We build and run our own drilling and boring lines across several engine plants. We need a machine tool feed slide that carries a head to the work and back, and our own fitters will keep it running.

1. 200 slides a year, at a middle price.
2. Working stroke 400 mm, with feed and position programmable. Rapid travel 7.5 m/min.
3. Feed thrust 12.5 kN, taken at the mounting face, and 25 kN for short peaks.
4. Head of up to 400 kg, centred on a plain mounting face 700 x 320 mm, 280 mm above the machine bed. We drill this face to suit each head. The nuts under it must be reachable from the sides.
5. The bed has bolts for 14 mm holes: two rows 292 mm apart, six per row at 220 mm pitch.
6. Overall length up to 2,000 mm. From the centreline, up to 180 mm on the operator's side and 300 mm on the other. Cables go on the other side.
7. Mass up to 450 kg, lifted by slings.
8. Calculated life of every drive part at least 7,000 hours at full thrust and 1.8 m/min.
9. An overrun at rapid must end before anything touches. If the controls fail too, the slide must survive running into its end.
10. Coolant and hot chips fall at the work end. The slide stands inside the machine's guard.
11. The only supplies at each station are 400 V three-phase, 24 V DC, and lubricating oil at 15 bar through an M10 x 1 fitting. Hand oiling must reach the main guide faces.
12. Wearing parts must be replaceable or adjustable in our own workshops.

The maker should have general machining, grinding and sheet-metal work in house, and regular suppliers of castings, forgings, mouldings, gears, heat treatment and coatings.

**Design reasoning**

**What the cut asks of the drive**

The thrust is 12.5 kN, and I allow 1.5 kN for guides, wipers and nut, so the drive must push 14 kN. A hydraulic cylinder at 63 bar would need 14,000 / 6.3 = 2,200 mm² of piston, about a 53 mm bore. That is easy to house, but the stations have no hydraulic supply, and a programmable feed would need a servo valve as well. I choose a ball screw and an AC servo.

With a 40 x 10 screw at 90% efficiency, the cut takes 14,000 x 0.010 / (2π x 0.9) = 24.8 N m at the screw. A direct motor would have to give that continuously, though the screw never passes 750 rpm. Gears of 17 and 79 teeth bring it down to 24.8 / (4.65 x 0.97) = 5.5 N m, within a 6 N m motor on a 115 mm flange. Rapid travel then needs 750 x 79 / 17 = 3,485 rpm of the motor's 4,500.

A toothed belt would run without grease. With pulleys about as large as these gears, at 72 mm centres, it would wrap only about 100 degrees of the small one, fewer than five of 17 teeth. Spur gears of module 1.5, 20 mm wide, fit this space. Their 0.14 mm of backlash at the pitch circle turns the screw by 0.14 / 59.25 rad, which is 0.004 mm at the saddle, so they need no setting. The tooth force is 5.5 / 0.01275 = 430 N. The pinion is overhung, so I estimate up to 800 MPa on the flanks and harden the teeth of both gears.

The motor hangs below the screw axis, on the rear of a cast gearbox. The screw axis lies level with the way tops, only 85 mm below the mounting face, which keeps the tilting moment small.

**Holding the screw**

The cut pushes the screw toward the gearbox. Four 60 degree angular contact bearings hold it there, three in tandem against the cut and one for the return. Their rating, like the nut's, is 63 kN, so L10 is (63/14)³ = 91 million turns. At 1.8 m/min the screw turns at 180 rpm, which gives 8,400 hours.

The bearings sit in a turned cartridge with a broad shoulder, so the cut presses the cartridge onto the gearbox wall. The tail bearing floats in its bracket: over 1,073 mm, a 20 K rise lengthens the screw by 0.25 mm.

The gearbox is bolted to the base's end face by ears below the screw axis. A 25 kN peak, 26.5 kN with the friction, tips it about its lower edge, 184 mm below the force, and loads each of the top two M10 screws with about 17 kN. That sets three screws a side, spread over 96 mm.

**Guides that a plant can repair**

Profile rails would cut friction. I prefer plain box ways, because they damp an interrupted cut and can be refitted with ordinary workshop tools. The two steel ways are 54 x 45 mm, hardened, ground and screwed from below, so their tops are unbroken. Ways cast in one with the base would save fourteen screws, but one damaged beyond grinding would cost the whole base.

The saddle runs on two bonded liners of filled PTFE, 50 x 700 mm each. Saddle and head, some 530 kg, press with 5,200 / 70,000 = 0.074 MPa. The thrust, 85 mm above the screw, adds or takes away 6 x 12,500 x 85 / (100 x 700²) = 0.13 MPa at the ends. The front end would therefore lift, and ground iron keepers under the ways hold it down with 0.02 mm of play.

A 1:100 taper gib sets the side play. It stands out 15 mm at the rear and 10 mm at the front, so its two screws can close the play by 0.15 mm or open it by 0.10 mm.

**Castings and sheet at 200 a year**

Base, saddle, gearbox and both screw brackets are sand-cast in grey iron and machined. A welded base would save the pattern, but it would need many ribs fitted by hand and stress relief before grinding; 200 a year pays for patterns. The base has cross ribs 22 mm thick, with windows at the floor that let oil run to one drain. The saddle is cored round the screw and has five pockets in each side, where the nuts for the head go on. Flush sheet covers keep chips out of them.

Cartridge, cap and spacer are turned, gears are hobbed, and the covers and the brackets for switches and connectors are laser-cut. Screw, motor, bearings, seals, buffers, switches, connectors and oil fittings are bought.

**Stopping before anything touches**

Limit switches lie 2 mm beyond each end of the stroke, and polyurethane buffers 10 mm beyond those. At 125 mm/s, 50 ms of delay takes 6.3 mm and braking at 2.6 m/s² takes 3.0 mm, 9.3 mm in all. If the switches fail, the nut bracket meets two 40 mm buffers. The 25 kN peak alone loads them to 25,000 / 2,513 = 10 MPa; the moving mass can more than double that. The stops therefore stand on cast bridges from wall to wall of the base, and a ledge backs the rear block. Everything else leaves at least 12 mm for the buffers to give.

**Chips in front, wipers behind**

Bellows would be lighter and cheaper over the front ways, but hot chips burn through them. I use five nested stainless boxes of 2 mm sheet with replaceable lips. The last one overhangs the base by 182 mm, so that the others can slide over it when the saddle is forward. Behind the saddle, a rolled guard covers the screw's top and sides, and rubber wipers clean the ways.

**Oil and cables**

Two metering blocks on the saddle's front face feed seven points: both liners, both side guides, both keepers and the nut. The 4 mm copper tubes all ride with the saddle. Three nipples oil the liners by hand. Motor, encoder and switch cables run on the far side to sealed connectors on the gearbox, and none of them moves.

**Putting it together**

The ways are cramped to ground registers and screwed down. The saddle is lowered on with its liners and nut bracket, then keepers and gib go in. A key reaches the keeper screws from below, through the floor-bolt holes. The gearbox goes on with its cartridge, and the screw passes in from the front with its nut. Gearbox and tail bracket are aligned, then reamed and pinned with the base; only then is the nut's flange tightened, so it centres itself on the screw. The wheel goes in through the gearbox's top, then motor, lid, cover and switches follow. For service, the cover comes off by eight screws, and a worn lip pulls out of its carrier.

**Check against the brief**

1. Volume: met, the processes suit 200 a year. Price: not costed yet; it must be before release.
2. Stroke 400 mm, 7.5 m/min and, by servo and encoder, programming: met. The buffers are 424 mm apart in travel.
3. 12.5 kN: not yet shown. 5.5 of 6 N m is a thin margin on estimated friction, which must be measured; above 2.8 kN it needs a larger motor. 25 kN: met by calculation. A limit of 9.8 N m would give 25 kN at the screw but, after friction, only about 23.5 kN at the mounting face. So the drive limits the motor to 9.8 x 26.5 / 25 = 10.4 N m, and the motor is ordered with a peak of at least 12 N m; the gearbox's top two screws then carry about 17 kN each, half the proof load of grade 8.8.
4. Mounting face 700 x 320 mm, 280 mm up, and nuts reached through pockets 34 mm high: met. 400 kg: met on liner pressure, about 0.2 MPa with the cut, where filled PTFE bears several.
5. Bed bolts: met, two rows of six 14 mm holes, 292 mm apart, at 220 mm pitch.
6. Length 1,814 mm, 162 mm on the operator's side and 259 mm on the other, screw heads included: met.
7. Mass: met, about 383 of 450 kg by the volumes of the pieces, to be weighed. Short pins in the base's sides would end 134 mm from the centreline, under the saddle at 160 mm and the dogs at 190 mm; slings that lean outward round these could slip off and drop the slide. So two loose steel bars, 30 mm thick and 520 mm long, go right through the base, and the slings hang upright on their ends, 440 mm apart, from a spreader frame. A welded disc at one end of each bar, and a ring with a locking pin at the other, keep the slings on. If only two ends carried the whole slide, a bar would see 1,880 x 107 / 2,650 = 76 MPa, which S355 steel bears more than four times over. After the lift the bars are drawn out, to keep within 180 mm on the operator's side, and rubber plugs close their holes. The bars are lifting gear that travels with the slide, so the model has only the holes and plugs. The lift is to be tested.
8. Life: not yet shown. Without preload, the nut reaches 8,400 hours. The gears also push the thrust bearings sideways with some 0.5 kN; added whole to the thrust, that leaves (63/14.5)³ = 82 million turns, or 7,600 hours. 7,000 hours allow 14.9 kN, so both preloads must be worked in, and larger parts chosen if the loads then pass it. Gears and motor are to be calculated and tested.
9. Overrun: not yet shown, 9.3 of 10 mm, with little to spare if the controls react late. Their delay must be confirmed; past 56 ms, the buffers must stand further out. The run into the buffers is to be tested, once its peak force and their give, against 12 mm, are worked out. The front bracket has no ledge and relies on four screws and two dowels; at the rear, one bearing and its cap's six M6 screws hold the screw. All must bear that force, or be made stronger.
10. Chips: met in front by the steel boxes, though their polyurethane lips are to be tested in hot chips. Behind the saddle the ways lie open and depend on their wipers. The work is at the other end, but if the test shows chips or coolant here, a rear cover must be added.
11. Supplies: open. The motor needs a servo drive in the machine's cabinet, which the slide doesn't include; I have yet to ask the buyer who provides it. Oil enters the moving saddle at M10 x 1, but its hose isn't in the model yet. Hand oiling: met by three nipples.
12. Repairs: met, except that new ways need a last pass on a slideway grinder; whether the plants have one is a question still open. Gib, liners, keepers, ways, wipers and cover lips can each be adjusted, reground or replaced; screw, nut, bearings and gears can be replaced.

One clearance needs care. With the cover pushed together, its first wall stops 2 mm short of the outermost oil tubes, less whatever the bumpers give. That must be calculated, and the tubes bent closer if it nears 2 mm.

design.py (build123d, millimetres) builds the pieces and their assembly, and ends with product, the parts list, where each made piece names the folder of its shop programs. Its other words: bodies: what moves as one, the first standing still; joins: how the copies of a body hold; joints: a tree, each at 0 in the pose drawn; flexible: thin and springy; stops: copies that meet at the end of a range; couples: gears, screws, belts and cables; followers: pushed along until they touch; cables: drawn only; order: each copy with the way it comes from, and how far; show: about six seconds of the product at work; stands: false if it is held, hung or bolted down; mounted: what a wall, door or bench holds; bends: pressed aside as the other moves; carries: the load of its use; yearly: how many are made in a year; spec: the ratings, loads, sizes and flows of such a product; drives: what moves each axis; tools: tool points with their payload; unit: two parts of one bought reducer or screw; tolerances: datums, sizes and fits that matter, by piece. Part 1 of 3:

FILE: design.py
"""Servo feed slide for a machine tool: 320 mm saddle, 400 mm stroke, 12.5 kN."""

from math import acos, atan2, cos, degrees, hypot, pi, radians, sin, tan
from typing import NamedTuple

from build123d import *


# x runs from the base's rear face toward the cover. Heights (_Z) count from the base's underside.
FRONT, REAR, FAR, NEAR, UP, DOWN = (1, 0, 0), (-1, 0, 0), (0, 1, 0), (0, -1, 0), (0, 0, 1), (0, 0, -1)
SIDES = (-1, 1)
DRAFT, POCKET_DRAFT = 1, 2
LEAD_IN = 0.5
DEBURR, SHEET_DEBURR = 0.3, 0.25  # the break on cut edges that a hand meets: milled, and brushed on sheet
PLAY = 0.02  # keepers, side guides, spigots and gear seats

# Travel
STROKE, HOME = 400, -40  # the working stroke and where it begins
# A limit stop from rapid takes 9.3 mm: 50 ms of delay, then 2.6 m/s2, within the peak torque.
LIMIT_AFTER, OVERRUN, HOME_BEFORE = 2, 12, 10  # from the stroke's ends to the limit switches, to the buffers, and to the home switch
BUFFER_STROKE = 12  # cover, guard and nut leave this much room past the buffers' touch
WORK_END = HOME + STROKE
BACK, FORWARD = HOME - OVERRUN, WORK_END + OVERRUN

# Base
BASE_L, BASE_W = 1260, 320
FLANGE_EDGE_Z, FLANGE_ROOT_Z, WALL_ROOT_Y, WALL_TOP_Y = 18, 26, 117, 115
WALL_Y = 113  # spot faces and pads on the cast wall
WAY_Z, WAY_H, WAY_W, WAY_Y, CHANNEL_Y = 195, 45, 54, 125, 65
WAY_UNDER_Z, WAY_MID_Y = WAY_Z - WAY_H, WAY_Y - WAY_W / 2
WAY_GRIP, REGISTER_Y, REGISTER_Z = 62, WAY_Y - WAY_W, WAY_UNDER_Z + 5  # each way is set against a ground register
GROOVE_Y, GROOVE_Z = 109, 122  # the keepers run here
FLOOR_Z, BAY_Y, BAY_R, RIB_Z, RIB_T, END_WALL = 36, 94, 8, 102, 22, 52
RELIEF_W, RELIEF_H, RELIEF_END = 160, 16, 45  # under the floor
WINDOW_W, WINDOW_H = 60, 26  # oil runs through the ribs
PAD_Z, PAD_W, BRIDGE_Z = 106, 120, 74  # seats of buffer block and tail bracket, and the underside of their bridges
LEDGE_T, LEDGE_W, LEDGE_H = 24, 80, 16  # backs the buffer block
BOLT_PITCH, BOLT_ROWS, BOLT_COUNT = 220, 292, 6  # a driver reaches the keeper screws through these holes
LIFT_XS, LIFT_Z, LIFT_D, LIFT_SEAT = (272, 1010), 68, 32, 44  # two loose 30 mm bars go through the base here, to lift it
DRAIN_X, DRAIN_Z = 408, 48

# Saddle; its own x counts from its rear face
SADDLE_X, SADDLE_L, SADDLE_W, TOP_Z = 80, 700, 320, 280
SADDLE_Y, EDGE_BREAK = SADDLE_W / 2, 1
NOSE = 15  # the first cover box laps over it
NOSE_X = SADDLE_L + NOSE
NOSE_SEAL_W, NOSE_SEAL_T = 12, 3
LINER_T, LINER_Y, LINER_W = 2, WAY_MID_Y, 50
SLIDE_Z, SKIRT_Z = WAY_Z + LINER_T, WAY_UNDER_Z - PLAY
POCKET_Z, POCKET_H, POCKET_R = 232, 40, 4.5  # the rebates that the covers lie in
POCKET_DEPTH, POCKET_RIM, POCKET_LAND, POCKET_SCREW_IN, POCKET_GAP = 56, 3, 13, 6.5, 0.5
POCKET_L, POCKET_PITCH = 98, 114
POCKETS = [(163, 132)] + [(294 + k * POCKET_PITCH, POCKET_L) for k in range(4)]  # middle, length
TUNNEL_R, TUNNEL_L = 56, 480
RECESS_X, RECESS_Y, RECESS_Z = 455, 69, 243  # room for the nut bracket
DUCT_W, DUCT_Z = 22, 257  # room for the nut's elbow and oil tube
CHAMBER_X, CHAMBER_Z, CHAMBER_H, CHAMBERS = 42, 214, 44, ((48, 276), (395, 164))  # cored rooms beside the tunnel: length, width
SEAT_Z, SEAT_L, SEAT_W, SEAT_R = 246, 142, 132, 11
KEEPER_W, KEEPER_T, KEEPER_SCREW_Y, KEEPER_PITCH, KEEPER_GRIP = 50, 25, 147, 120, 12
GIB_T, GIB_TAPER, GIB_H, GIB_OUTS = 12, 0.01, 46.8, (15, 10)  # it stands out at rear and front, so its screws can close the side play by 0.15 or open it by 0.1
GIB_L = NOSE_X + sum(GIB_OUTS)
GIB_THREAD, GIB_PITCH, GIB_SCREW_L, GIB_NECK, GIB_HEAD, GIB_HEAD_T, GIB_SLOT = 12, 1.25, 32, 3, 28, 9, 2.5
GIB_SCREWS = ((146, 172), (140, 165))  # y and z at rear and front
WIPER_PRESS = 0.5
WIPER_Y, WIPER_L, WIPER_H, WIPER_T, WIPER_SCREWS, WIPER_SCREW_Z, STRIP_T = 94, 62, 20, 5, 44, 206, 2
FLANK_W, FLANK_H, FLANK_Z, FLANK_SCREWS, FLANK_SCREW_OUT = 12, 44, GIB_SCREWS[0][1], 32, 6  # wipers on the ways' flanks

# Gears. They run in adhesive gear grease; their backlash is 0.004 mm at the saddle.
MODULE, PINION_TEETH, WHEEL_TEETH, BACKLASH = 1.5, 17, 79, 0.07
SCREW_Z = WAY_Z
MOTOR_Z = SCREW_Z - MODULE * (PINION_TEETH + WHEEL_TEETH) / 2
WHEEL_X, WHEEL_T, WHEEL_L, WHEEL_HUB, WHEEL_BORE = -97, 20, 26, 45, 25
PINION_L, PINION_T, PINION_HUB, PINION_HUB_L, PINION_SEAT, PINION_NECK, PINION_NECK_R, PINION_KEYWAY = 78, 22, 34, 40, 35, 21, 2, 28
WHEEL_KEY, MOTOR_KEY = (8, 7, 20, 4), (6, 6, 22, 3.5)  # DIN 6885: width, height, length, depth in the shaft

# Gearbox and motor
BOX_L, BOX_W, BOX_LOW_Z, BOX_TOP_Z, BOX_R = 160, 144, 11, 258, 4
BOX_WALL, BOX_REAR_WALL, BOX_FRONT_WALL, BOX_FLOOR_Z, BOX_INSIDE_R = 8, 20, 22, 26, 6
EAR_Y, EAR_T, EAR_TOP_Z, EAR_SCREW_Y, EAR_SCREW_ZS, EAR_DOWEL_Z = 96, 29, 136, 84, (25, 73, 121), 97
EAR_GRIP = 27
GRIP = 22  # under the heads of the screws that hold brackets and buffer block
LID_L, LID_T, LID_R, LID_EDGE, LID_SCREW_IN, GASKET_T = 152, 12, 6, 4, 9, 1
LID_X, ROOM_X = LID_L / 2 - BOX_L, (BOX_REAR_WALL - BOX_L - BOX_FRONT_WALL) / 2
GASKET_SET = 0.85  # its thickness under the lid
MOTOR_RING, CARTRIDGE_RING, CORD, RING_GROOVE_W, RING_GROOVE_DEPTH = 100, 67, 2, 3, 1.5  # O-rings
MOTOR_FLANGE, MOTOR_FLANGE_T, MOTOR_D, MOTOR_L, MOTOR_CAP_D, MOTOR_CAP_L = 115, 12, 106, 210, 104, 56
MOTOR_SIDE_SCREW, MOTOR_END_SCREW = (98, 79), (-26, -10)  # behind the flange and angle from the top; above and beside the axis
MOTOR_PILOT, MOTOR_BOLTS, MOTOR_SHAFT, MOTOR_SHAFT_L, MOTOR_COLLAR, MOTOR_COLLAR_D = 95, 130, 19, 40, 6, 25  # 110-frame servo face 95 / 130

# Ball screw and its bearings
SCREW_D, LEAD, JOURNAL = 40, 10, 30
# Three rows in tandem take the cut (Ca 63 kN, as the nut), one the return: at 14 kN, L10 is 91 million turns, 910 km of cutting.
BEARING_D, THRUST_W, TAIL_W, THRUST_BALL, TAIL_BALL, THRUST_X, THRUST_ROWS = 62, 15, 16, 7, 9.5, 14, 4
THRUST_JOURNAL = JOURNAL - 0.01  # g5: it slides into the thrust bearings, and the locknut clamps them
BEARING_GRIP = 0.015  # of the tail bearing on its k5 journal
SHOULDER_X = THRUST_X + THRUST_ROWS * THRUST_W
TRACK_X = SHOULDER_X + 25  # where the ball track begins
CAP_L, CAP_SPIGOT, CAP_RELIEF, CAP_RELIEF_DEPTH = 15, 4, 52, 2
CAP_NIP = 1  # this gap under the flange stays open, so the spigot clamps the outer rings of any set; the screws take 5 N m, crosswise, with thread lock
CARTRIDGE_D, CARTRIDGE_L, SPIGOT_L, CARTRIDGE_BOLTS, CARTRIDGE_THROAT, CARTRIDGE_GRIP = 100, SHOULDER_X + CAP_SPIGOT, 12, 82, 48, 68
CAP_D, CAP_PILOT, CAP_BORE = CARTRIDGE_D - 2, BEARING_D - 0.05, SCREW_D + 4
GREASE_X, GREASE_ANGLE, GREASE_HOLE = 9, -60, 12  # fresh grease passes through all four rows and out under the front seal's lip
SEAL_D, SEAL_W, SEAL_SEAT, SPACER_D = 52, 7, 8, 40
SEAL_CONE_D, SEAL_CONE_L = 36.8, 4.4  # DIN 3760 lead-in of 20 degrees
SPACER_L = 28
SPACER_X = THRUST_X - SPACER_L
LOCKNUT_L, WHEEL_NUT_L, WHEEL_THREAD = 20, 10, 20
SCREW_END_X, LOCK_THREAD_X = WHEEL_X - WHEEL_NUT_L - 1, SPACER_X - LOCKNUT_L - 3
NUT_D, NUT_FLANGE, NUT_FLATS, NUT_FLANGE_T, NUT_BOLTS, NUT_L = 63, 93, 70, 15, 78, 130  # DIN 69051 form B
NUT_FLOAT, NUT_PORT_DEPTH = 0.5, 10  # the nut centres itself on the screw before its flange is tightened
BRACKET_X, BRACKET_L, BRACKET_BORE = 475, 120, NUT_D + 2 * NUT_FLOAT  # along the saddle
FOOT_W, TAIL_FOOT_W, FOOT_T, FOOT_SCREW_Y, BOSS_R = 130, 124, 24, 49, 38
BRACKET_H, TAIL_H = SEAT_Z - SCREW_Z, SCREW_Z - PAD_Z
BRACKET_PITCH, TAIL_PITCH = 70, 38
BUFFER_D, BUFFER_L, BUFFER_Y, BUFFER_Z = 40, 40, 22, 128  # two at each end: 10 MPa at peak thrust
NUT_X = SADDLE_X + BRACKET_X + BRACKET_L
TAIL_L, BLOCK_L, BLOCK_W, BLOCK_H, BLOCK_R = 60, 30, TAIL_FOOT_W, 42, 3
TAIL_X = NUT_X + FORWARD + BUFFER_L + TAIL_L / 2
BLOCK_X = NUT_X - BRACKET_L + BACK - BUFFER_L - BLOCK_L / 2
LEDGE_X = BLOCK_X - BLOCK_L / 2
PADS = ((BLOCK_X - LEDGE_T / 2, BLOCK_L + LEDGE_T + 10), (TAIL_X, TAIL_L + 10))
RIB_XS = [PADS[0][0] + k * (TAIL_X - PADS[0][0]) / 3 for k in range(-1, 4)]
WAY_SCREW_XS = [END_WALL - RIB_T / 2, *RIB_XS, BASE_L - END_WALL + RIB_T / 2]
GUARD_L, GUARD_WRAP, GUARD_SCREW_ANGLE, GUARD_SCREW_XS = 458, 264, 120, (12, 46)

# Telescopic cover; box 0 is on the saddle, box 4 on the base
SHEET, COVER_LOW_Z, COVER_END_X, COVER_PITCH = 2, 141, 1442, 120
COVER_YS = [159 - 5 * k for k in range(5)]
COVER_ZS = [270 - 9 * k for k in range(5)]
COVER_FRONTS = [938 + k * COVER_PITCH for k in range(4)] + [COVER_END_X - SHEET]
COVER_L, MOUNT_T, WALL_T, WALL_RISE, WALL_SIDE = 182, 5, 3, 5, 1.5
COVER_REARS = [SADDLE_X + SADDLE_L] + [x - COVER_L for x in COVER_FRONTS[1:4]] + [BASE_L + MOUNT_T]
ARCH_R, HOOK_Y, TONGUE_Y, TONGUE_Z = 44, 113, 100, 84
LIP_T, LIP_FOOT, LIP_REACH, LIP_PRESS, CARRIER_W, CARRIER_T = 1, 6, 7, 0.4, 14, 0.8
CATCH_L, CATCH_W, CATCH_T, GLIDER_Y, GLIDER_D, GLIDER_STEM = 240, 12, 5, 105, 10, 5
SHOE_T, SHOE_L, SHOE_H, SHOE_LEG, SHOE_PLAY, SHOE_RIVETS = 4, 40, 16, 12, 0.5, ((-30, 9), (2, 9))
BUMPER_D, BUMPER_L, BUMPER_Y, BUMPER_Z, ROD_THREAD = 16, 8, 99, 221, 14
ROD_L = BASE_L - 3 * WALL_T - 4 * BUMPER_L - (SADDLE_X + NOSE_X + FORWARD + BUFFER_STROKE)

# Oiling. Each of the six sliding faces and the nut has a metered outlet of its own.
OIL_IN, OIL_Y, OIL_Z, OIL_D = 32, 82, 225, 5
OIL_XS = (OIL_IN, SADDLE_L - OIL_IN)
OIL_GROOVE_W, OIL_GROOVE_DEPTH, OIL_GROOVE_LEGS = 4, 1, 12
NIPPLE_X = OIL_XS[1] - (OIL_XS[1] - OIL_XS[0]) / OIL_GROOVE_LEGS / 2  # over the middle of the groove's last leg
SIDE_OIL_X, SIDE_OIL_Y, SIDE_OIL_Z, SCALLOP_D = 680, 138, 187, 50  # a half-moon slot joins each side guide to its oil way
KEEPER_OIL_Y, KEEPER_OIL_Z, KEEPER_GROOVE_Y, KEEPER_GROOVE_W, KEEPER_WAY_DEPTH = 149, 200, 118, 3, 8
GUIDE_PORTS = {"way": (OIL_Y, OIL_Z), "side": (SIDE_OIL_Y, SIDE_OIL_Z), "keeper": (KEEPER_OIL_Y, KEEPER_OIL_Z)}
METER_Y, METER_Z, METER_T, METER_PITCH, METER_SCREWS = 72, 258, 16, 18, 100
METER_PORT_YS = [METER_Y + k * METER_PITCH for k in range(-2, 3)]  # far block: link, supply, guides; near block: nut, link, guides
LINK_SPAN = METER_PORT_YS[0] + METER_PORT_YS[1]
INLET_X, INLET_Y = 690, METER_PORT_YS[1] + LINK_SPAN
ELBOW_H, ELBOW_SEAT = 5.5, 8
ELBOW_X, ELBOW_Z = NUT_X + NUT_FLANGE_T / 2, SCREW_Z + NUT_FLANGE / 2 + ELBOW_H
TUBE_D, TUBE_WALL, TUBE_R, TUBE_SEAT, TUBE_OUT, SUPPLY_OUT = 4, 0.75, 8, 3, 38, 44
TUBE_RUNS = {kind: (start, y - start, z - METER_Z) for start, (kind, (y, z)) in zip(METER_PORT_YS[2:], GUIDE_PORTS.items())}
TUBES = {  # first leg, span, second leg
    **{kind: (TUBE_OUT - METER_T - TUBE_SEAT, hypot(dy, dz), TUBE_OUT - TUBE_SEAT) for kind, (_, dy, dz) in TUBE_RUNS.items()},
    "nut": (TUBE_OUT - METER_T - TUBE_SEAT, hypot(METER_PORT_YS[0], METER_Z - ELBOW_Z), TUBE_OUT + SADDLE_X + NOSE_X - ELBOW_X - ELBOW_SEAT),
    "supply": (SUPPLY_OUT - METER_T - TUBE_SEAT, LINK_SPAN, SUPPLY_OUT - TUBE_SEAT),
    "link": (SUPPLY_OUT - METER_T - TUBE_SEAT, LINK_SPAN, SUPPLY_OUT - METER_T - TUBE_SEAT),
}

# Switches and sockets on the far side
RAIL_X, RAIL_Z, RAIL_L, RAIL_W, RAIL_T, RAIL_TAB, RAIL_TAB_T = 330, 170, 540, 60, 16, 18, 4
TRACK_PITCH, SLOT_W, SLOT_LIP, TEE_W, TEE_H = 16, 6, 5, 11, 5  # DIN 650 T-slot 6
DOG_L, DOG_W, DOG_H, DOG_FOOT, DOG_FOOT_T, DOG_RAMP, DOG_ANGLE = 36, 14, 14, 14, 4, 5, 30
DOG_SCREW_X = (DOG_L + DOG_FOOT) / 2
SWITCH_X, SWITCH_Y, SWITCH_Z, SWITCH_SCREWS, SWITCH_DEPTH = 560, 197, 121, 100, 60
PLUNGER_TRAVEL, SWITCH_POINT, PLUNGER_TIP = 3, 1.5, 1
DOG_TRIP = round(DOG_L / 2 + PLUNGER_TIP - (DOG_RAMP - PLUNGER_TRAVEL + SWITCH_POINT) / tan(radians(DOG_ANGLE)))  # from a dog's middle to where it switches
DOGS = [(SWITCH_X - SADDLE_X - feed + side * DOG_TRIP, RAIL_Z + track * TRACK_PITCH)  # rear limit, home, front limit
        for feed, side, track in ((HOME - LIMIT_AFTER, 1, -1), (HOME + HOME_BEFORE, 1, 0), (WORK_END + LIMIT_AFTER, -1, 1))]
PLUNGER_Y = SADDLE_Y + RAIL_T + DOG_H - PLUNGER_TRAVEL
SHELF_W, SHELF_T, SHELF_OUT, SHELF_LEG, SHELF_SCREWS, SHELF_SCREW_AT = 120, 6, 146, 62, 80, 42
SHELF_SEAT_W, SHELF_SEAT_Z = SHELF_W + 10, SWITCH_Z - SHELF_LEG - 5
PANEL_X, PANEL_Z, PANEL_W, PANEL_T, PANEL_OUT, PANEL_LEG, PANEL_SCREWS, PANEL_SCREW_AT = -64, 216, 114, 3, 54, 36, 60, 26
SOCKET_OUT, SOCKET_XS, SOCKET_DS, SOCKET_BACK = 34, (-101, -58, -24), (25, 25, 20), 50  # power, encoder, switches
POWER_PLUG, ENCODER_PLUG, PLUG_L = (-255, 84, 133), (-325, 80, 102), 50
EARTH_X, EARTH_Z, LUG_T, LUG_L, LUG_BARREL = 12, 55, 1, 16, 6
CLIP_XS, CLIP_Z, CLIP_DROP, CLIP_W, CLIP_T, CLIP_LOOP_T, SWITCH_CABLE = (60, 190, 320), 104, 13, 12, 1.5, 2.8, 7

# Standard parts
PITCH = {4: 0.7, 5: 0.8, 6: 1, 8: 1.25, 10: 1.5, 12: 1.75, 16: 2}
CLEAR = {4: 4.5, 5: 5.5, 6: 6.6, 8: 9, 10: 11, 12: 13.5}
CAP_HEAD = {5: (8.5, 4), 6: (10, 5), 8: (13, 6), 10: (16, 8), 12: (18, 10)}  # ISO 4762: head, key
LOCK_WASHER = {6: (6.5, 10.8), 8: (8.7, 13.5)}  # DIN 25201 wedge-locking pairs: bore, outside
LOCK_T = {6: 1.8, 8: 2.5}
DOWEL_L, DOWEL_PULL, RIVET_D, PLUG_DEPTH = 40, 8, 3, 8
DOWEL_M6, DOWEL_TIGHT, DOWEL_SLIP = 8.01, 7.988, 8.02  # the pin, the hole that holds it (P7), the hole that it locates (F7)


class Holes(NamedTuple):
    """Like holes that start at their points and run along way. A counterbore or spot face (head) reaches back from there by sink."""

    points: list
    way: tuple
    d: float
    depth: float
    kind: str = "drill"
    through: bool = False
    head: float = 0
    sink: float = 0
    fine: float = 0

    @property
    def pitch(self):
        return self.fine or PITCH[self.d]

    @property
    def drill_d(self):
        return round(self.d - (self.pitch if self.kind == "tap" else 0.2 * (self.kind == "ream")), 1)

    @property
    def drill_depth(self):
        return self.depth + (0 if self.through else 2.5 * self.pitch if self.kind == "tap" else 2 * (self.kind == "ream"))


def polar(radius, angle):
    return radius * cos(radians(angle)), radius * sin(radians(angle))


def bolt_circle(d, count, z, start=0):
    return [(*polar(d / 2, start + k * 360 / count), z) for k in range(count)]


def gib_thickness(x):
    return GIB_T - (x + GIB_OUTS[0]) * GIB_TAPER


def foot_points(x, pitch, z):
    return [(x + e * pitch / 2, s * FOOT_SCREW_Y, z) for e in (SIDES if pitch else (0,)) for s in SIDES]


KEEPER_XS = [SADDLE_L / 2 + (k - 2.5) * KEEPER_PITCH for k in range(6)]
BOLT_XS = [BASE_L / 2 + (k - (BOLT_COUNT - 1) / 2) * BOLT_PITCH for k in range(BOLT_COUNT)]
EAR_SCREWS = [(s * EAR_SCREW_Y, z) for s in SIDES for z in EAR_SCREW_ZS]
TONGUE_SCREWS = [(s * 84, z) for s in SIDES for z in (98, 126)]
CARTRIDGE_SCREWS = [(y, SCREW_Z + z) for z, y, _ in bolt_circle(CARTRIDGE_BOLTS, 6, 0, 30)]
MOTOR_SCREWS = [(y, MOTOR_Z + z) for z, y, _ in bolt_circle(MOTOR_BOLTS, 4, 0, 45)]
NUT_SCREWS = [polar(NUT_BOLTS / 2, s * 90 + a) for s in SIDES for a in (-45, -15, 15, 45)]
LID_SCREWS = [(e * (LID_L / 2 - LID_SCREW_IN), s * (BOX_W / 2 - LID_SCREW_IN)) for e in SIDES for s in SIDES]
NOSE_SCREW_ZS, COVER_SCREW_HOLE = (178, 245), 6
RAIL_SCREWS = [(e * (RAIL_L - RAIL_TAB) / 2, up) for e in SIDES for up in (-8, 20)]
BRACKET_MID = BRACKET_X + BRACKET_L / 2
NOSE_Y, NOSE_Z = COVER_YS[0] - SHEET, COVER_ZS[0] - 2 * SHEET

BASE_HOLES = {
    "floor bolts": Holes([(x, s * BOLT_ROWS / 2, FLANGE_EDGE_Z) for x in BOLT_XS for s in SIDES], DOWN, 14, FLANGE_EDGE_Z, through=True, head=25, sink=10),
    "floor pins": Holes([(BASE_L / 2 + s * 2 * BOLT_PITCH, s * BOLT_ROWS / 2, 0) for s in SIDES], UP, 10, FLANGE_ROOT_Z, through=True),  # taper-reamed on site
    "ways": Holes([(x, s * WAY_MID_Y, WAY_UNDER_Z - WAY_GRIP) for s in SIDES for x in WAY_SCREW_XS], UP, CLEAR[12], WAY_GRIP, through=True, head=20, sink=WAY_UNDER_Z - WAY_GRIP),
    "buffer block": Holes(foot_points(BLOCK_X, 0, PAD_Z), DOWN, 10, 21, "tap"),
    "tail bracket": Holes(foot_points(TAIL_X, TAIL_PITCH, PAD_Z), DOWN, 10, 21, "tap"),
    "tail dowels": Holes(foot_points(TAIL_X, 0, PAD_Z), DOWN, DOWEL_TIGHT, 19, "ream"),
    "gearbox": Holes([(0, y, z) for y, z in EAR_SCREWS], FRONT, 10, 21, "tap"),
    "gearbox dowels": Holes([(0, s * EAR_SCREW_Y, EAR_DOWEL_Z) for s in SIDES], FRONT, DOWEL_TIGHT, 19, "ream"),
    "cover": Holes([(BASE_L, y, z) for y, z in TONGUE_SCREWS], REAR, 8, 16, "tap"),
    "near lifting bars": Holes([(x, -WALL_Y, LIFT_Z) for x in LIFT_XS], FAR, LIFT_D, WALL_Y - BAY_Y, through=True, head=LIFT_SEAT, sink=5),
    "far lifting bars": Holes([(x, WALL_Y, LIFT_Z) for x in LIFT_XS], NEAR, LIFT_D, WALL_Y - BAY_Y, through=True, head=LIFT_SEAT, sink=5),
    "drain": Holes([(DRAIN_X, -WALL_ROOT_Y, DRAIN_Z)], FAR, 10, 26, "tap", True, fine=1),
    "switch bracket": Holes([(SWITCH_X + e * SHELF_SCREWS / 2, WALL_Y, SWITCH_Z - SHELF_SCREW_AT) for e in SIDES], NEAR, 8, 13, "tap"),
    "earth": Holes([(EARTH_X, WALL_Y, EARTH_Z)], NEAR, 6, 11, "tap", head=30, sink=5),  # left bare of paint
    "cable clips": Holes([(x, WALL_Y, CLIP_Z - CLIP_DROP) for x in CLIP_XS], NEAR, 5, 11, "tap", head=40, sink=5),
}
WAY_HOLES = Holes([(x, 0, 0) for x in WAY_SCREW_XS], UP, 12, 21, "tap")
SADDLE_HOLES = {
    "keepers": Holes([(x, s * KEEPER_SCREW_Y, SKIRT_Z) for s in SIDES for x in KEEPER_XS], UP, 12, 21, "tap"),
    "nut bracket": Holes(foot_points(BRACKET_MID, BRACKET_PITCH, SEAT_Z), UP, 12, 21, "tap"),
    "bracket dowels": Holes(foot_points(BRACKET_MID, 0, SEAT_Z), UP, DOWEL_TIGHT, 17, "ream"),
    "way oil": Holes([(x, s * OIL_Y, SLIDE_Z) for s in SIDES for x in OIL_XS] + [(NIPPLE_X, -LINER_Y, SLIDE_Z)], UP, OIL_D, OIL_Z - SLIDE_Z + 3),
    "wipers": Holes([(0, s * WIPER_Y + e * WIPER_SCREWS / 2, WIPER_SCREW_Z) for s in SIDES for e in SIDES], FRONT, 5, 11, "tap"),
    "rear oil ways": Holes([(0, s * OIL_Y, OIL_Z) for s in SIDES], FRONT, 4, OIL_IN),
    "rear nipples": Holes([(0, s * OIL_Y, OIL_Z) for s in SIDES], FRONT, 6, 8, "tap"),
    "rear plugs": Holes([(0, s * 104, 266) for s in SIDES], FRONT, 8, 16, "tap"),  # for lifting eyes DIN 580 M8
    "flank wiper": Holes([(0, -WAY_Y - FLANK_SCREW_OUT, FLANK_Z + e * FLANK_SCREWS / 2) for e in SIDES], FRONT, 4, 11, "tap"),
    "rear gib screw": Holes([(0, *GIB_SCREWS[0])], FRONT, GIB_THREAD, GIB_SCREW_L, "tap", fine=GIB_PITCH),
    "front gib screw": Holes([(NOSE_X, *GIB_SCREWS[1])], REAR, GIB_THREAD, GIB_SCREW_L, "tap", fine=GIB_PITCH),
    "side oil ways": Holes([(NOSE_X, s * SIDE_OIL_Y, SIDE_OIL_Z) for s in SIDES], REAR, 4.8, NOSE_X - SIDE_OIL_X - 3),
    "keeper oil ways": Holes([(NOSE_X, s * KEEPER_OIL_Y, KEEPER_OIL_Z) for s in SIDES], REAR, 4.8, NOSE + OIL_IN - 1),
    "keeper oil": Holes([(OIL_XS[1], s * KEEPER_OIL_Y, SKIRT_Z) for s in SIDES], UP, 8, KEEPER_OIL_Z - WAY_UNDER_Z + 3),
    "front oil ways": Holes([(NOSE_X, s * OIL_Y, OIL_Z) for s in SIDES], REAR, 4.8, NOSE + OIL_IN - 1),
    "supply way": Holes([(NOSE_X, INLET_Y, METER_Z)], REAR, 4, NOSE_X - INLET_X),
    "oil ports": Holes([(NOSE_X, s * y, z) for s in SIDES for y, z in GUIDE_PORTS.values()] + [(NOSE_X, INLET_Y, METER_Z)], REAR, 8, 9, "tap", fine=1),
    "metering block": Holes([(NOSE_X, s * METER_Y + e * METER_SCREWS / 2, METER_Z) for s in SIDES for e in SIDES], REAR, 5, 11, "tap"),
    "push rods": Holes([(NOSE_X, s * BUMPER_Y, BUMPER_Z) for s in SIDES], REAR, 8, 16, "tap"),  # they take the front lifting eyes first
    "inlet way": Holes([(INLET_X, SADDLE_Y, METER_Z)], NEAR, OIL_D, SADDLE_Y - INLET_Y + 4),
    "inlet": Holes([(INLET_X, SADDLE_Y, METER_Z)], NEAR, 10, 10, "tap", fine=1),  # M10 x 1 oil port
    "dog rail": Holes([(RAIL_X + x, SADDLE_Y, RAIL_Z + up) for x, up in RAIL_SCREWS], NEAR, 6, 14, "tap"),
    "pocket nipple": Holes([(NIPPLE_X, POCKET_DEPTH - SADDLE_Y, OIL_Z)], FAR, 6, 12, "tap"),
    **{f"{name} pockets": Holes([(x + e * (length / 2 - POCKET_SCREW_IN), s * (SADDLE_Y - SHEET), POCKET_Z) for x, length in POCKETS for e in SIDES], (0, -s, 0), 4, 8, "tap")
       for s, name in zip(SIDES, ("near", "far"))},
    "near plug": Holes([(62, -SADDLE_Y, 266), (96, -SADDLE_Y, 203)], FAR, 8, 12, "tap"),
    "far plug": Holes([(62, SADDLE_Y, 266)], NEAR, 8, 12, "tap"),
    "near cover": Holes([(SADDLE_L + NOSE / 2, -NOSE_Y, z) for z in NOSE_SCREW_ZS], FAR, 5, 10, "tap"),
    "far cover": Holes([(SADDLE_L + NOSE / 2, NOSE_Y, z) for z in NOSE_SCREW_ZS], NEAR, 5, 10, "tap"),
}
HOUSING_HOLES = {
    "ears": Holes([(-EAR_GRIP, y, z) for y, z in EAR_SCREWS], FRONT, CLEAR[10], EAR_GRIP, through=True, head=18, sink=6),
    "dowels": Holes([(0, s * EAR_SCREW_Y, EAR_DOWEL_Z) for s in SIDES], REAR, DOWEL_SLIP, EAR_T + 1, "ream", True),
    "cartridge": Holes([(0, y, z) for y, z in CARTRIDGE_SCREWS], REAR, 8, 14, "tap"),
    "motor": Holes([(-BOX_L, y, z) for y, z in MOTOR_SCREWS], FRONT, 8, 13, "tap"),
    "lid": Holes([(LID_X + x, y, BOX_TOP_Z) for x, y in LID_SCREWS], DOWN, 6, 15, "tap"),
    "socket bracket": Holes([(PANEL_X + e * PANEL_SCREWS / 2, BOX_W / 2, PANEL_Z + PANEL_SCREW_AT) for e in SIDES], NEAR, 6, BOX_WALL, "tap", True),
    "drain": Holes([(-BOX_L / 2, BOX_W / 2, BOX_FLOOR_Z + 12)], NEAR, 10, BOX_WALL, "tap", True, fine=1),  # for flushing out spent grease
    "vent": Holes([(PANEL_X + PANEL_SCREWS / 4, BOX_W / 2, MOTOR_Z + 30)], NEAR, 10, BOX_WALL, "tap", True, fine=1),
    "grease": Holes([(WHEEL_X + WHEEL_T - 4, BOX_W / 2, SCREW_Z)], NEAR, 6, BOX_WALL, "tap", True),  # opens onto the wheel's teeth
}
NUT_BRACKET_HOLES = {
    "foot": Holes(foot_points(0, BRACKET_PITCH, BRACKET_H - GRIP), UP, CLEAR[12], GRIP, through=True, head=20, sink=8),
    "dowels": Holes(foot_points(0, 0, BRACKET_H), DOWN, DOWEL_SLIP, FOOT_T, "ream", True),
    "nut": Holes([(BRACKET_L / 2, y, z) for y, z in NUT_SCREWS], REAR, 8, 17, "tap"),
}
TAIL_BRACKET_HOLES = {
    "foot": Holes(foot_points(0, TAIL_PITCH, GRIP - TAIL_H), DOWN, CLEAR[10], GRIP, through=True, head=18, sink=8),
    "dowels": Holes(foot_points(0, 0, -TAIL_H), UP, DOWEL_SLIP, FOOT_T, "ream", True),
    "buffer": Holes([(-TAIL_L / 2, s * BUFFER_Y, BUFFER_Z - SCREW_Z) for s in SIDES], FRONT, 8, 17, "tap"),
}
BLOCK_HOLES = {
    "screws": Holes(foot_points(0, 0, GRIP), DOWN, CLEAR[10], GRIP, through=True, head=18, sink=BLOCK_H - GRIP),
    "buffer": Holes([(BLOCK_L / 2, s * BUFFER_Y, BUFFER_Z - PAD_Z) for s in SIDES], REAR, 8, 17, "tap"),
}
CARTRIDGE_HOLES = {
    "bolts": Holes(bolt_circle(CARTRIDGE_BOLTS, 6, CARTRIDGE_GRIP, 30), DOWN, CLEAR[8], CARTRIDGE_GRIP, through=True, head=14, sink=CARTRIDGE_L - CARTRIDGE_GRIP),
    "cap": Holes(bolt_circle(CARTRIDGE_BOLTS, 6, CARTRIDGE_L), DOWN, 6, 12, "tap"),
    "grease way": Holes([(*polar(CARTRIDGE_D / 2, GREASE_ANGLE), GREASE_X)], (*polar(-1, GREASE_ANGLE), 0), 4, (CARTRIDGE_D - CARTRIDGE_THROAT) / 2 + 1, through=True),
    "nipple": Holes([(*polar(CARTRIDGE_D / 2, GREASE_ANGLE), GREASE_X)], (*polar(-1, GREASE_ANGLE), 0), 6, 8, "tap"),
    **{f"guard {s}": Holes([(*polar(CARTRIDGE_D / 2, s * GUARD_SCREW_ANGLE), x) for x in GUARD_SCREW_XS], (*polar(-1, s * GUARD_SCREW_ANGLE), 0), 5, 10, "tap") for s in SIDES},
}
CAP_HOLES = Holes(bolt_circle(CARTRIDGE_BOLTS, 6, CAP_L), DOWN, CLEAR[6], CAP_L - CAP_SPIGOT, through=True)
KEEPER_Y, KEEPER_OIL_XS = SADDLE_Y - KEEPER_W / 2, [x - SADDLE_L / 2 for x in OIL_XS]
KEEPER_HOLES = {  # drilled for oil at both ends, so that it serves either side; the saddle shuts the rear inlet
    "screws": Holes([(x - SADDLE_L / 2, KEEPER_SCREW_Y - KEEPER_Y, -KEEPER_GRIP) for x in KEEPER_XS], UP, CLEAR[12], KEEPER_GRIP, through=True, head=19, sink=KEEPER_T - KEEPER_GRIP),
    "oil holes": Holes([(x, y - KEEPER_Y, 0) for x in KEEPER_OIL_XS for y in (KEEPER_OIL_Y, KEEPER_GROOVE_Y)], DOWN, 2.5, KEEPER_WAY_DEPTH),
    "oil ways": Holes([(x, -KEEPER_W / 2, -KEEPER_WAY_DEPTH) for x in KEEPER_OIL_XS], FAR, 4.2, KEEPER_OIL_Y - SADDLE_Y + KEEPER_W + 2),
    "plugs": Holes([(x, -KEEPER_W / 2, -KEEPER_WAY_DEPTH) for x in KEEPER_OIL_XS], FAR, 5, 5.5, "tap"),
}
GIB_OIL_X, GIB_OIL_UP = SIDE_OIL_X + GIB_OUTS[0], SIDE_OIL_Z - SKIRT_Z - GIB_H / 2
GIB_HOLES = {
    "oil": Holes([(GIB_OIL_X, -GIB_OIL_UP, 0)], UP, 3, GIB_T / 2, through=True),
    "wiper": Holes([(0, SKIRT_Z + GIB_H / 2 - FLANK_Z + e * FLANK_SCREWS / 2, FLANK_SCREW_OUT) for e in SIDES], FRONT, 4, 11, "tap"),
}
LINER_HOLES = Holes([(e * (x - SADDLE_L / 2), y, OIL_GROOVE_DEPTH) for e in SIDES for x, y in ((OIL_XS[1], OIL_Y - LINER_Y), (NIPPLE_X, 0))], UP, 3, LINER_T - OIL_GROOVE_DEPTH, through=True)
LID_HOLES = Holes([(x, y, LID_T / 2) for x, y in LID_SCREWS], DOWN, CLEAR[6], LID_T / 2, through=True, head=11, sink=LID_T / 2)
PINION_HOLE = Holes([(PINION_HUB / 2, 0, PINION_KEYWAY)], REAR, 8, PINION_HUB / 3, through=True)  # the keyway runs out into it
RAIL_HOLES = Holes([(x, -up, RAIL_TAB_T) for x, up in RAIL_SCREWS], DOWN, CLEAR[6], RAIL_TAB_T, through=True)
DOG_HOLE = Holes([(DOG_SCREW_X, 0, DOG_FOOT_T)], DOWN, CLEAR[5], DOG_FOOT_T, through=True)
SHOE_HOLES = Holes([(x, y, SHOE_T) for x, y in SHOE_RIVETS], DOWN, RIVET_D + 0.1, SHOE_T, through=True)
SHELF_HOLES = Holes([(e * SWITCH_SCREWS / 2, SWITCH_Y + SWITCH_DEPTH / 2 - WALL_Y, 0) for e in SIDES], UP, 6, SHELF_T, "tap", True)
SOCKET_HOLES = [(x - PANEL_X, SOCKET_OUT, d + 0.4) for x, d in zip(SOCKET_XS, SOCKET_DS)]
ROD_HOLE = Holes([(BUMPER_D / 2, 0, ROD_L / 2)], REAR, 5, BUMPER_D, through=True)  # for a tommy bar

ON_FLOOR = (Align.CENTER, Align.CENTER, Align.MIN)
HANGING = (Align.CENTER, Align.CENTER, Align.MAX)
FROM_BELOW = (Align.CENTER, Align.MIN)


# ---------------------------------------------------------------- features that several pieces share


def outline(points, plane=Plane.XY):
    """A sketch through corners (u, v) or (u, v, radius)."""
    with BuildSketch(plane) as sketch:
        with BuildLine():
            Polyline([p[:2] for p in points], close=True)
        make_face()
        for p in points:
            if len(p) > 2 and p[2]:
                fillet(sketch.vertices().sort_by_distance((*p[:2], 0))[0], p[2])
    return sketch.sketch


def both_sides(half):
    return half + [(-p[0], *p[1:]) for p in reversed(half) if p[0]]


def turned(points):
    """A solid turned about z from corners (radius, z)."""
    with BuildPart() as part:
        revolve(outline(points, Plane.XZ), Axis.Z)
    return part.part


def cut_holes(*sets):
    for h in sets:
        r, core = h.d / 2, h.drill_d / 2
        mouth = [(0, -h.sink), (h.head / 2, -h.sink), (h.head / 2, 0)] if h.head else [(0, 0)]
        mouth += [(r + LEAD_IN, 0), (r, LEAD_IN)] if h.kind == "ream" else [(r, 0)]
        end = [(r, h.depth), (core, h.depth), (core, h.drill_depth)] if h.kind == "tap" and not h.through else [(r, h.drill_depth)]
        tool = turned(mouth + end + [(0, h.drill_depth + (0 if h.through else core / tan(radians(59))))])
        with Locations(*[Plane(p, z_dir=h.way).location for p in h.points]):
            add(tool, mode=Mode.SUBTRACT)


def cut_bore(x, z, d, length, lead_ins=(1, 1)):
    """A bore along x with a lead-in at one or both mouths."""
    r, (a, b) = d / 2, lead_ins
    tool = turned([(0, 0), (r + a, 0), *[(r, a)] * bool(a), *[(r, length - b)] * bool(b), (r + b, length), (0, length)])
    with Locations(Plane((x, 0, z), z_dir=FRONT).location):
        add(tool, mode=Mode.SUBTRACT)


def rims(part, *circles):
    """The round edges at the given (diameter, z)."""
    return [e for e in part.edges().filter_by(GeomType.CIRCLE) if any(abs(2 * e.radius - d) < 1e-3 and abs(e.arc_center.Z - z) < 1e-3 for d, z in circles)]


def gear_outline(teeth, z):
    """Involute teeth of 20 degrees with root fillets; a tooth lies on +x."""
    pitch_r = MODULE * teeth / 2
    base_r, tip_r, root_r = pitch_r * cos(radians(20)), pitch_r + MODULE, pitch_r - 1.25 * MODULE
    form_r = max(base_r + 0.05, root_r + 0.4 * MODULE)

    def roll(r):
        return tan(acos(base_r / r)) - acos(base_r / r)

    def half(r):
        return degrees((pi * MODULE / 2 - BACKLASH) / (2 * pitch_r) + roll(pitch_r) - roll(r))

    radii = [form_r + (tip_r - form_r) * k / 5 for k in range(6)]
    step = 360 / teeth
    foot = step / 2 - degrees(0.08 * MODULE / root_r)
    with BuildSketch(Plane.XY.offset(z)) as sketch:
        with BuildLine():
            for a in (k * step for k in range(teeth)):
                for s in SIDES:
                    Spline([polar(r, a + s * half(r)) for r in radii])
                    TangentArc(polar(root_r, a + s * foot), polar(form_r, a + s * half(form_r)), tangent=polar(1, a + s * (foot - 90)))
                ThreePointArc(polar(tip_r, a - half(tip_r)), polar(tip_r, a), polar(tip_r, a + half(tip_r)))
                ThreePointArc(polar(root_r, a + foot), polar(root_r, a + step / 2), polar(root_r, a + step - foot))
        make_face()
    return sketch.sketch


def keyway_top(key, bore):
    return bore / 2 - key[3] + key[1] + 0.3


def cut_keyway(key, bore, length):
    Box(keyway_top(key, bore), key[0], length, align=(Align.MIN, Align.CENTER, Align.MIN), mode=Mode.SUBTRACT)


def key_place(key, shaft, z):
    return Plane((shaft / 2 - key[3], 0, z), x_dir=UP, z_dir=FRONT).location


# ---------------------------------------------------------------- base


def base_channel(stock=0):
    """What the main core leaves: bays between the ribs, and the channel over them. Each end stop's pad lies on a bridge from wall to wall."""
    starts = [END_WALL] + [x + RIB_T / 2 for x in RIB_XS]
    ends = [x - RIB_T / 2 for x in RIB_XS] + [BASE_L - END_WALL]
    with BuildPart() as room:
        for start, end in zip(starts, ends):
            extrude(outline(both_sides([(BAY_Y, FLOOR_Z), (BAY_Y, GROOVE_Z), (BAY_Y - 45, GROOVE_Z + 45)]), Plane.YZ.offset(start)), end - start, FRONT)
        for x, length in PADS:
            with Locations((x, 0, BRIDGE_Z)):
                Box(length, 2 * BAY_Y, RIB_Z - BRIDGE_Z, align=ON_FLOOR, mode=Mode.SUBTRACT)
        fillet(room.edges(), BAY_R)
        extrude(outline(both_sides([(CHANNEL_Y, RIB_Z, 4), (CHANNEL_Y, WAY_Z)]), Plane.YZ.offset(-10)), BASE_L + 20, FRONT)
        with BuildSketch(Plane.YZ.offset(RIB_XS[0] - 2 * RIB_T)):
            with Locations((0, FLOOR_Z + 1)):
                RectangleRounded(WINDOW_W, WINDOW_H, BAY_R, align=FROM_BELOW)
        extrude(amount=RIB_XS[-1] - RIB_XS[0] + 4 * RIB_T)
        for x, length in PADS:
            with Locations((x, 0, RIB_Z - BAY_R)):
                Box(length, PAD_W, PAD_Z + stock - RIB_Z + BAY_R, align=ON_FLOOR, mode=Mode.SUBTRACT)
        ledge = outline(both_sides([(LEDGE_W / 2, RIB_Z), (LEDGE_W / 2, PAD_Z + LEDGE_H, 4)]), Plane.YZ.offset(LEDGE_X - LEDGE_T))
        extrude(ledge, LEDGE_T + stock, FRONT, mode=Mode.SUBTRACT)
    return room.part


def base_relief(below=0):
    with BuildPart() as relief:
        with BuildSketch(Plane.XY.offset(-below)):
            with Locations((BASE_L / 2, 0)):
                grow = below * tan(radians(POCKET_DRAFT))
                RectangleRounded(BASE_L - 2 * RELIEF_END + 2 * grow, RELIEF_W + 2 * grow, 20 + grow)
        extrude(amount=RELIEF_H + below, taper=POCKET_DRAFT)
        fillet(relief.edges().group_by(Axis.Z)[-1], BAY_R)
    return relief.part


def make_base():
    half = [(BASE_W / 2, 0), (BASE_W / 2, FLANGE_EDGE_Z), (WALL_ROOT_Y, FLANGE_ROOT_Z, BAY_R), (WALL_TOP_Y, GROOVE_Z), (GROOVE_Y, GROOVE_Z), (GROOVE_Y, WAY_UNDER_Z),
            (REGISTER_Y, WAY_UNDER_Z), (REGISTER_Y, REGISTER_Z)]
    with BuildPart() as base:
        extrude(outline(both_sides(half), Plane.YZ), BASE_L, FRONT)
        add(base_channel(), mode=Mode.SUBTRACT)
        add(base_relief(), mode=Mode.SUBTRACT)
        with BuildSketch(Plane.XZ.offset(-WALL_Y)):
            with Locations((SWITCH_X, SHELF_SEAT_Z)):
                RectangleRounded(SHELF_SEAT_W, WAY_UNDER_Z - SHELF_SEAT_Z, SEAT_R, align=FROM_BELOW)
        extrude(amount=WALL_Y - WALL_ROOT_Y, mode=Mode.SUBTRACT)
        cut_holes(*BASE_HOLES.values())
    return base.part


def make_way():
    """A hardened and ground steel bar, screwed from below so that its top is unbroken. The side guides press it onto its register."""
    with BuildPart() as way:
        Box(BASE_L, WAY_W, WAY_H, align=(Align.MIN, Align.CENTER, Align.MIN))
        chamfer(way.edges().filter_by(Axis.Z), 2 * EDGE_BREAK)
        chamfer(way.edges().filter_by(Axis.Z, reverse=True), EDGE_BREAK)
        cut_holes(WAY_HOLES)
    return way.part


def stud(d, length):
    """Corners of a turned stud below z = 0, with its chamfer and thread relief."""
    root, relief = d / 2 - 0.8 * PITCH[d], 2 * PITCH[d]
    return [(0, -length), (root, -length), (d / 2, d / 2 - root - length), (d / 2, -relief), (root, -relief), (root, 0)]


def make_buffer_block():
    with BuildPart() as block:
        Box(BLOCK_L, BLOCK_W, BLOCK_H, align=ON_FLOOR)
        fillet(block.edges().filter_by(Axis.Z), BLOCK_R)
        cut_holes(*BLOCK_HOLES.values())
    return block.part


# ---------------------------------------------------------------- saddle


def saddle_pockets(side, proud=0):
    """Five cast pockets in one side, for the nuts that hold the head."""
    grow = proud * tan(radians(POCKET_DRAFT))
    with BuildPart() as pockets:
        for x, length in POCKETS:
            with BuildSketch(Plane((x, side * (SADDLE_Y + proud), POCKET_Z), x_dir=FRONT, z_dir=(0, -side, 0))):
                RectangleRounded(length + 2 * (grow - POCKET_LAND), POCKET_H + 2 * (grow - POCKET_RIM), 6 + grow)
            extrude(amount=POCKET_DEPTH + proud, taper=POCKET_DRAFT)
        fillet(pockets.edges().group_by(Axis.Y)[0 if side > 0 else -1], 3)
    return pockets.part


def saddle_tunnel():
    """The cored room over the screw: round for the guard, square for the nut bracket, with chambers that keep the walls even."""
    with BuildPart() as room:
        with BuildSketch(Plane.XY.offset(SCREW_Z - 5)):
            with Locations((RECESS_X, 0)):
                RectangleRounded(NOSE_X + 30 - RECESS_X, 2 * RECESS_Y, 12, align=(Align.MIN, Align.CENTER))
        extrude(amount=RECESS_Z - SCREW_Z + 5, taper=POCKET_DRAFT)
        fillet(room.edges().group_by(Axis.Z)[-1], 4)
        duct = outline(both_sides([(DUCT_W / 2, SCREW_Z), (DUCT_W / 2, DUCT_Z, 4)]), Plane.YZ.offset(BRACKET_X + BRACKET_L - 4))
        extrude(duct, NOSE_X + 30 - BRACKET_X - BRACKET_L, FRONT)
        with Locations(Plane((0, 0, SCREW_Z), x_dir=DOWN, z_dir=FRONT).location):
            add(turned([(0, -10), (TUNNEL_R, -10), (TUNNEL_R, TUNNEL_L, 12), (0, TUNNEL_L)]))
        (short, wide), (long, narrow) = CHAMBERS
        plan = [(wide / 2, 0, 10), (wide / 2, short, 10), (narrow / 2, short, 10), (narrow / 2, long, 10)]
        with BuildPart() as chambers:
            extrude(outline(both_sides(plan), Plane((CHAMBER_X, 0, CHAMBER_Z), x_dir=NEAR, z_dir=UP)), CHAMBER_H, UP)
            fillet(chambers.edges().filter_by(Axis.Z, reverse=True), 6)
    return room.part


def between_skirts(beyond=0):
    guide, ends = WAY_Y + PLAY, (-beyond, NOSE_X + beyond)
    return [(x, -guide) for x in ends] + [(x, guide + gib_thickness(x)) for x in reversed(ends)]


def make_saddle():
    with BuildPart() as saddle:
        with Locations((SADDLE_L / 2, 0, SKIRT_Z)):
            Box(SADDLE_L, SADDLE_W, TOP_Z - SKIRT_Z, align=ON_FLOOR)
        chamfer(saddle.edges().group_by(Axis.Z)[-1], EDGE_BREAK)
        extrude(outline(both_sides([(NOSE_Y, SKIRT_Z), (NOSE_Y, NOSE_Z)]), Plane.YZ.offset(SADDLE_L)), NOSE, FRONT)
        extrude(outline(between_skirts(), Plane.XY.offset(SKIRT_Z)), SLIDE_Z - SKIRT_Z, UP, mode=Mode.SUBTRACT)
        add(saddle_tunnel(), mode=Mode.SUBTRACT)
        with BuildSketch(Plane.XY.offset(SEAT_Z)):
            with Locations((BRACKET_MID, 0)):
                RectangleRounded(SEAT_L, SEAT_W, SEAT_R)
        extrude(amount=SLIDE_Z - SEAT_Z, mode=Mode.SUBTRACT)
        for side in SIDES:
            add(saddle_pockets(side), mode=Mode.SUBTRACT)
            with BuildSketch(Plane.XZ.offset(side * SADDLE_Y)):
                for x, length in POCKETS:
                    with Locations((x, POCKET_Z)):
                        RectangleRounded(length, POCKET_H, POCKET_R)
            extrude(amount=-side * SHEET, mode=Mode.SUBTRACT)
        with BuildSketch(Plane.XY.offset(SIDE_OIL_Z)):
            with Locations(*[(SIDE_OIL_X, s * (SIDE_OIL_Y - SCALLOP_D / 2)) for s in SIDES]):
                Circle(SCALLOP_D / 2)
            with Locations(((OIL_IN + SIDE_OIL_X) / 2, SCALLOP_D / 2 - WAY_Y - OIL_GROOVE_DEPTH)):
                SlotCenterToCenter(SIDE_OIL_X - OIL_IN, SCALLOP_D)
        extrude(amount=OIL_GROOVE_W / 2, both=True, mode=Mode.SUBTRACT)
        cut_holes(*SADDLE_HOLES.values())
    return saddle.part


def make_pocket_cover(length, oiling=False):
    """Keeps chips out of a pocket; the oil gun reaches a nipple through the hole in the last one."""
    with BuildPart() as cover:
        with BuildSketch():
            RectangleRounded(length - 2 * POCKET_GAP, POCKET_H - 2 * POCKET_GAP, POCKET_R)
            with GridLocations(length - 2 * POCKET_SCREW_IN, 0, 2, 1):
                Circle(CLEAR[4] / 2, mode=Mode.SUBTRACT)
            if oiling:
                with Locations((NIPPLE_X - POCKETS[-1][0], OIL_Z - POCKET_Z)):
                    Circle(8, mode=Mode.SUBTRACT)
        extrude(amount=SHEET)
    return cover.part


def oil_groove(start=OIL_IN - SADDLE_L / 2, end=SADDLE_L / 2 - OIL_IN, swing=LINER_Y - OIL_Y):
    return [(start + (end - start) * k / OIL_GROOVE_LEGS, swing if k % 2 else -swing) for k in range(OIL_GROOVE_LEGS + 1)]


def gib_groove():
    return oil_groove(OIL_IN + GIB_OUTS[0], GIB_OIL_X, GIB_OIL_UP)


def cut_oil_groove(turns):
    with BuildSketch() as groove:
        for a, b in zip(turns, turns[1:]):
            with Locations(((a[0] + b[0]) / 2, 0)):
                SlotCenterToCenter(hypot(b[0] - a[0], b[1] - a[1]), OIL_GROOVE_W, degrees(atan2(b[1] - a[1], b[0] - a[0])))
    extrude(groove.sketch, OIL_GROOVE_DEPTH, UP, mode=Mode.SUBTRACT)


def make_way_liner():
    """Filled PTFE, etched on its back for bonding; the zigzag spreads the oil."""
    with BuildPart() as liner:
        Box(SADDLE_L, LINER_W, LINER_T, align=ON_FLOOR)
        cut_oil_groove(oil_groove())
        cut_holes(LINER_HOLES)
    return liner.part

def make_keeper():
    """Ground grey iron on the way's hardened underside."""
    with BuildPart() as keeper:
        Box(SADDLE_L, KEEPER_W, KEEPER_T, align=HANGING)
        chamfer(keeper.edges().filter_by(Axis.Z, reverse=True), EDGE_BREAK)
        with BuildSketch():
            with Locations((0, KEEPER_GROOVE_Y - KEEPER_Y)):
                SlotCenterToCenter(SADDLE_L - OIL_IN, KEEPER_GROOVE_W)
        extrude(amount=-OIL_GROOVE_DEPTH, mode=Mode.SUBTRACT)
        cut_holes(*KEEPER_HOLES.values())
    return keeper.part


def make_gib():
    with BuildPart() as gib:
        extrude(outline([(0, 0), (GIB_L, 0), (GIB_L, GIB_T - GIB_L * GIB_TAPER), (0, GIB_T)], Plane.XZ), GIB_H / 2, both=True)
        chamfer(gib.edges().group_by(Axis.Z)[0], EDGE_BREAK)
        cut_oil_groove(gib_groove())
        cut_holes(*GIB_HOLES.values())
    return gib.part


def make_gib_screw():
    """Its head bears on the gib 12 mm off the axis: locked with 5 N m (2 kN), the thread's root sees 240 MPa of the 750 that it bears."""
    r, tip = GIB_THREAD / 2, -GIB_SCREW_L
    with BuildPart() as screw:
        add(turned([(0, tip), (r - 1, tip), (r, tip + 1), (r, 0, 1), (GIB_HEAD / 2, 0), (GIB_HEAD / 2, GIB_HEAD_T, 1), (0, GIB_HEAD_T)]))
        with Locations((0, 0, GIB_HEAD_T)):
            Box(GIB_HEAD, GIB_SLOT, GIB_SLOT, align=HANGING, mode=Mode.SUBTRACT)
    return screw.part


def make_wiper():
    with BuildPart() as wiper:
        with BuildSketch():
            with Locations((0, WAY_Z - WIPER_PRESS - WIPER_SCREW_Z)):
                RectangleRounded(WIPER_L, WIPER_H + WIPER_PRESS, 1, align=FROM_BELOW)
            with GridLocations(WIPER_SCREWS, 0, 2, 1):
                Circle(CLEAR[5] / 2, mode=Mode.SUBTRACT)
        extrude(amount=WIPER_T)
    return wiper.part


def make_wiper_strip():
    with BuildPart() as strip:
        with BuildSketch():
            RectangleRounded(WIPER_L, 2 * (WAY_Z + WIPER_H - WIPER_SCREW_Z), 2)
            with GridLocations(WIPER_SCREWS, 0, 2, 1):
                Circle(CLEAR[5] / 2, mode=Mode.SUBTRACT)
        extrude(amount=STRIP_T)
    return strip.part


def flank_plate(edge, thickness):
    """x counts outward from the way's flank; the bite clears the gib screw's head."""
    with BuildPart() as plate:
        with BuildSketch():
            with Locations((edge, 0)):
                RectangleRounded(FLANK_W - edge, FLANK_H, 1, align=(Align.MIN, Align.CENTER))
            with Locations((GIB_SCREWS[0][0] - WAY_Y, 0)):
                Circle(GIB_HEAD / 2 + 1, mode=Mode.SUBTRACT)
            with Locations(*[(FLANK_SCREW_OUT, e * FLANK_SCREWS / 2) for e in SIDES]):
                Circle(CLEAR[4] / 2, mode=Mode.SUBTRACT)
        extrude(amount=thickness)
    return plate.part


def make_flank_wiper():
    return flank_plate(-WIPER_PRESS, WIPER_T)


def make_flank_strip():
    return flank_plate(1, STRIP_T)


def make_push_rod():
    with BuildPart() as rod:
        add(turned(stud(8, ROD_THREAD) + [(BUMPER_D / 2, 0), (BUMPER_D / 2, ROD_L), (0, ROD_L)]))
        cut_holes(ROD_HOLE)
    return rod.part


def make_oil_tube(kind):
    first, span, second = TUBES[kind]
    with BuildPart() as tube:
        with BuildLine(Plane.XZ):
            FilletPolyline((0, 0), (0, first), (span, first), (span, first - second), radius=TUBE_R)
        with BuildSketch():
            Circle(TUBE_D / 2)
            Circle(TUBE_D / 2 - TUBE_WALL, mode=Mode.SUBTRACT)
        sweep()
    return tube.part


# ---------------------------------------------------------------- screw supports


def bracket_casting(half, length):
    """A bracket as it is cast, drafted both ways from its middle."""
    with BuildPart() as casting:
        section = outline(both_sides(half), Plane.YZ)
        extrude(section, length / 2, taper=DRAFT)
        mirror(about=Plane.YZ)
    return casting.part


def nut_bracket_section():
    under = BRACKET_H - FOOT_T
    return [(BOSS_R, BUFFER_Z - BUFFER_D / 2 - SCREW_Z, 10), (BOSS_R, under, 4), (FOOT_W / 2, under, 3), (FOOT_W / 2, BRACKET_H + 4)]


def tail_bracket_section():
    return [(TAIL_FOOT_W / 2, -TAIL_H - 3), (TAIL_FOOT_W / 2, FOOT_T - TAIL_H, 3), (BOSS_R, FOOT_T - TAIL_H, 4), (BOSS_R, BOSS_R + 1, BOSS_R - 1)]


def make_nut_bracket():
    with BuildPart() as bracket:
        add(bracket_casting(nut_bracket_section(), BRACKET_L))
        split(bisect_by=Plane.XY.offset(BRACKET_H), keep=Keep.BOTTOM)
        cut_bore(-BRACKET_L / 2, 0, BRACKET_BORE, BRACKET_L)
        cut_holes(*NUT_BRACKET_HOLES.values())
    return bracket.part


def make_tail_bracket():
    with BuildPart() as bracket:
        add(bracket_casting(tail_bracket_section(), TAIL_L))
        split(bisect_by=Plane.XY.offset(-TAIL_H))
        cut_bore(-TAIL_L / 2, 0, BEARING_D, TAIL_L)
        cut_holes(*TAIL_BRACKET_HOLES.values())
    return bracket.part


def make_cartridge():
    spigot, seal_floor = BEARING_D - PLAY, SEAL_SEAT - SPIGOT_L
    with BuildPart() as cartridge:
        Cylinder(CARTRIDGE_D / 2, CARTRIDGE_L, align=ON_FLOOR)
        Cylinder(spigot / 2, SPIGOT_L, align=HANGING)
        Hole(CARTRIDGE_THROAT / 2)
        with Locations((0, 0, THRUST_X)):
            Cylinder(BEARING_D / 2, CARTRIDGE_L, align=ON_FLOOR, mode=Mode.SUBTRACT)
        with Locations((0, 0, seal_floor)):
            Cylinder(SEAL_D / 2, SEAL_SEAT, align=HANGING, mode=Mode.SUBTRACT)
        chamfer(rims(cartridge, (spigot, -SPIGOT_L), (SEAL_D, -SPIGOT_L), (BEARING_D, CARTRIDGE_L), (CARTRIDGE_D, CARTRIDGE_L)), EDGE_BREAK)
        cut_holes(*CARTRIDGE_HOLES.values())
    return cartridge.part


def make_bearing_cap():
    with BuildPart() as cap:
        Cylinder(CAP_PILOT / 2, CAP_L, align=ON_FLOOR)
        with Locations((0, 0, CAP_L)):
            Cylinder(CAP_D / 2, CAP_L - CAP_SPIGOT - CAP_NIP, align=HANGING)
            CounterBoreHole(CAP_BORE / 2, SEAL_D / 2, SEAL_W)
        Cylinder(CAP_RELIEF / 2, CAP_RELIEF_DEPTH, align=ON_FLOOR, mode=Mode.SUBTRACT)
        chamfer(rims(cap, (CAP_PILOT, 0), (CAP_D, CAP_L)), LEAD_IN)
        chamfer(rims(cap, (SEAL_D, CAP_L)), EDGE_BREAK)
        cut_holes(CAP_HOLES)
    return cap.part


def make_spacer():
    bore, r = JOURNAL + 2 * PLAY, SPACER_D / 2
    with BuildPart() as spacer:
        add(turned([(bore / 2, 0), (r, 0), (r, SPACER_L - SEAL_CONE_L), (SEAL_CONE_D / 2, SPACER_L), (bore / 2, SPACER_L)]))
        chamfer(rims(spacer, (bore, 0), (bore, SPACER_L), (SPACER_D, 0)), LEAD_IN)
    return spacer.part
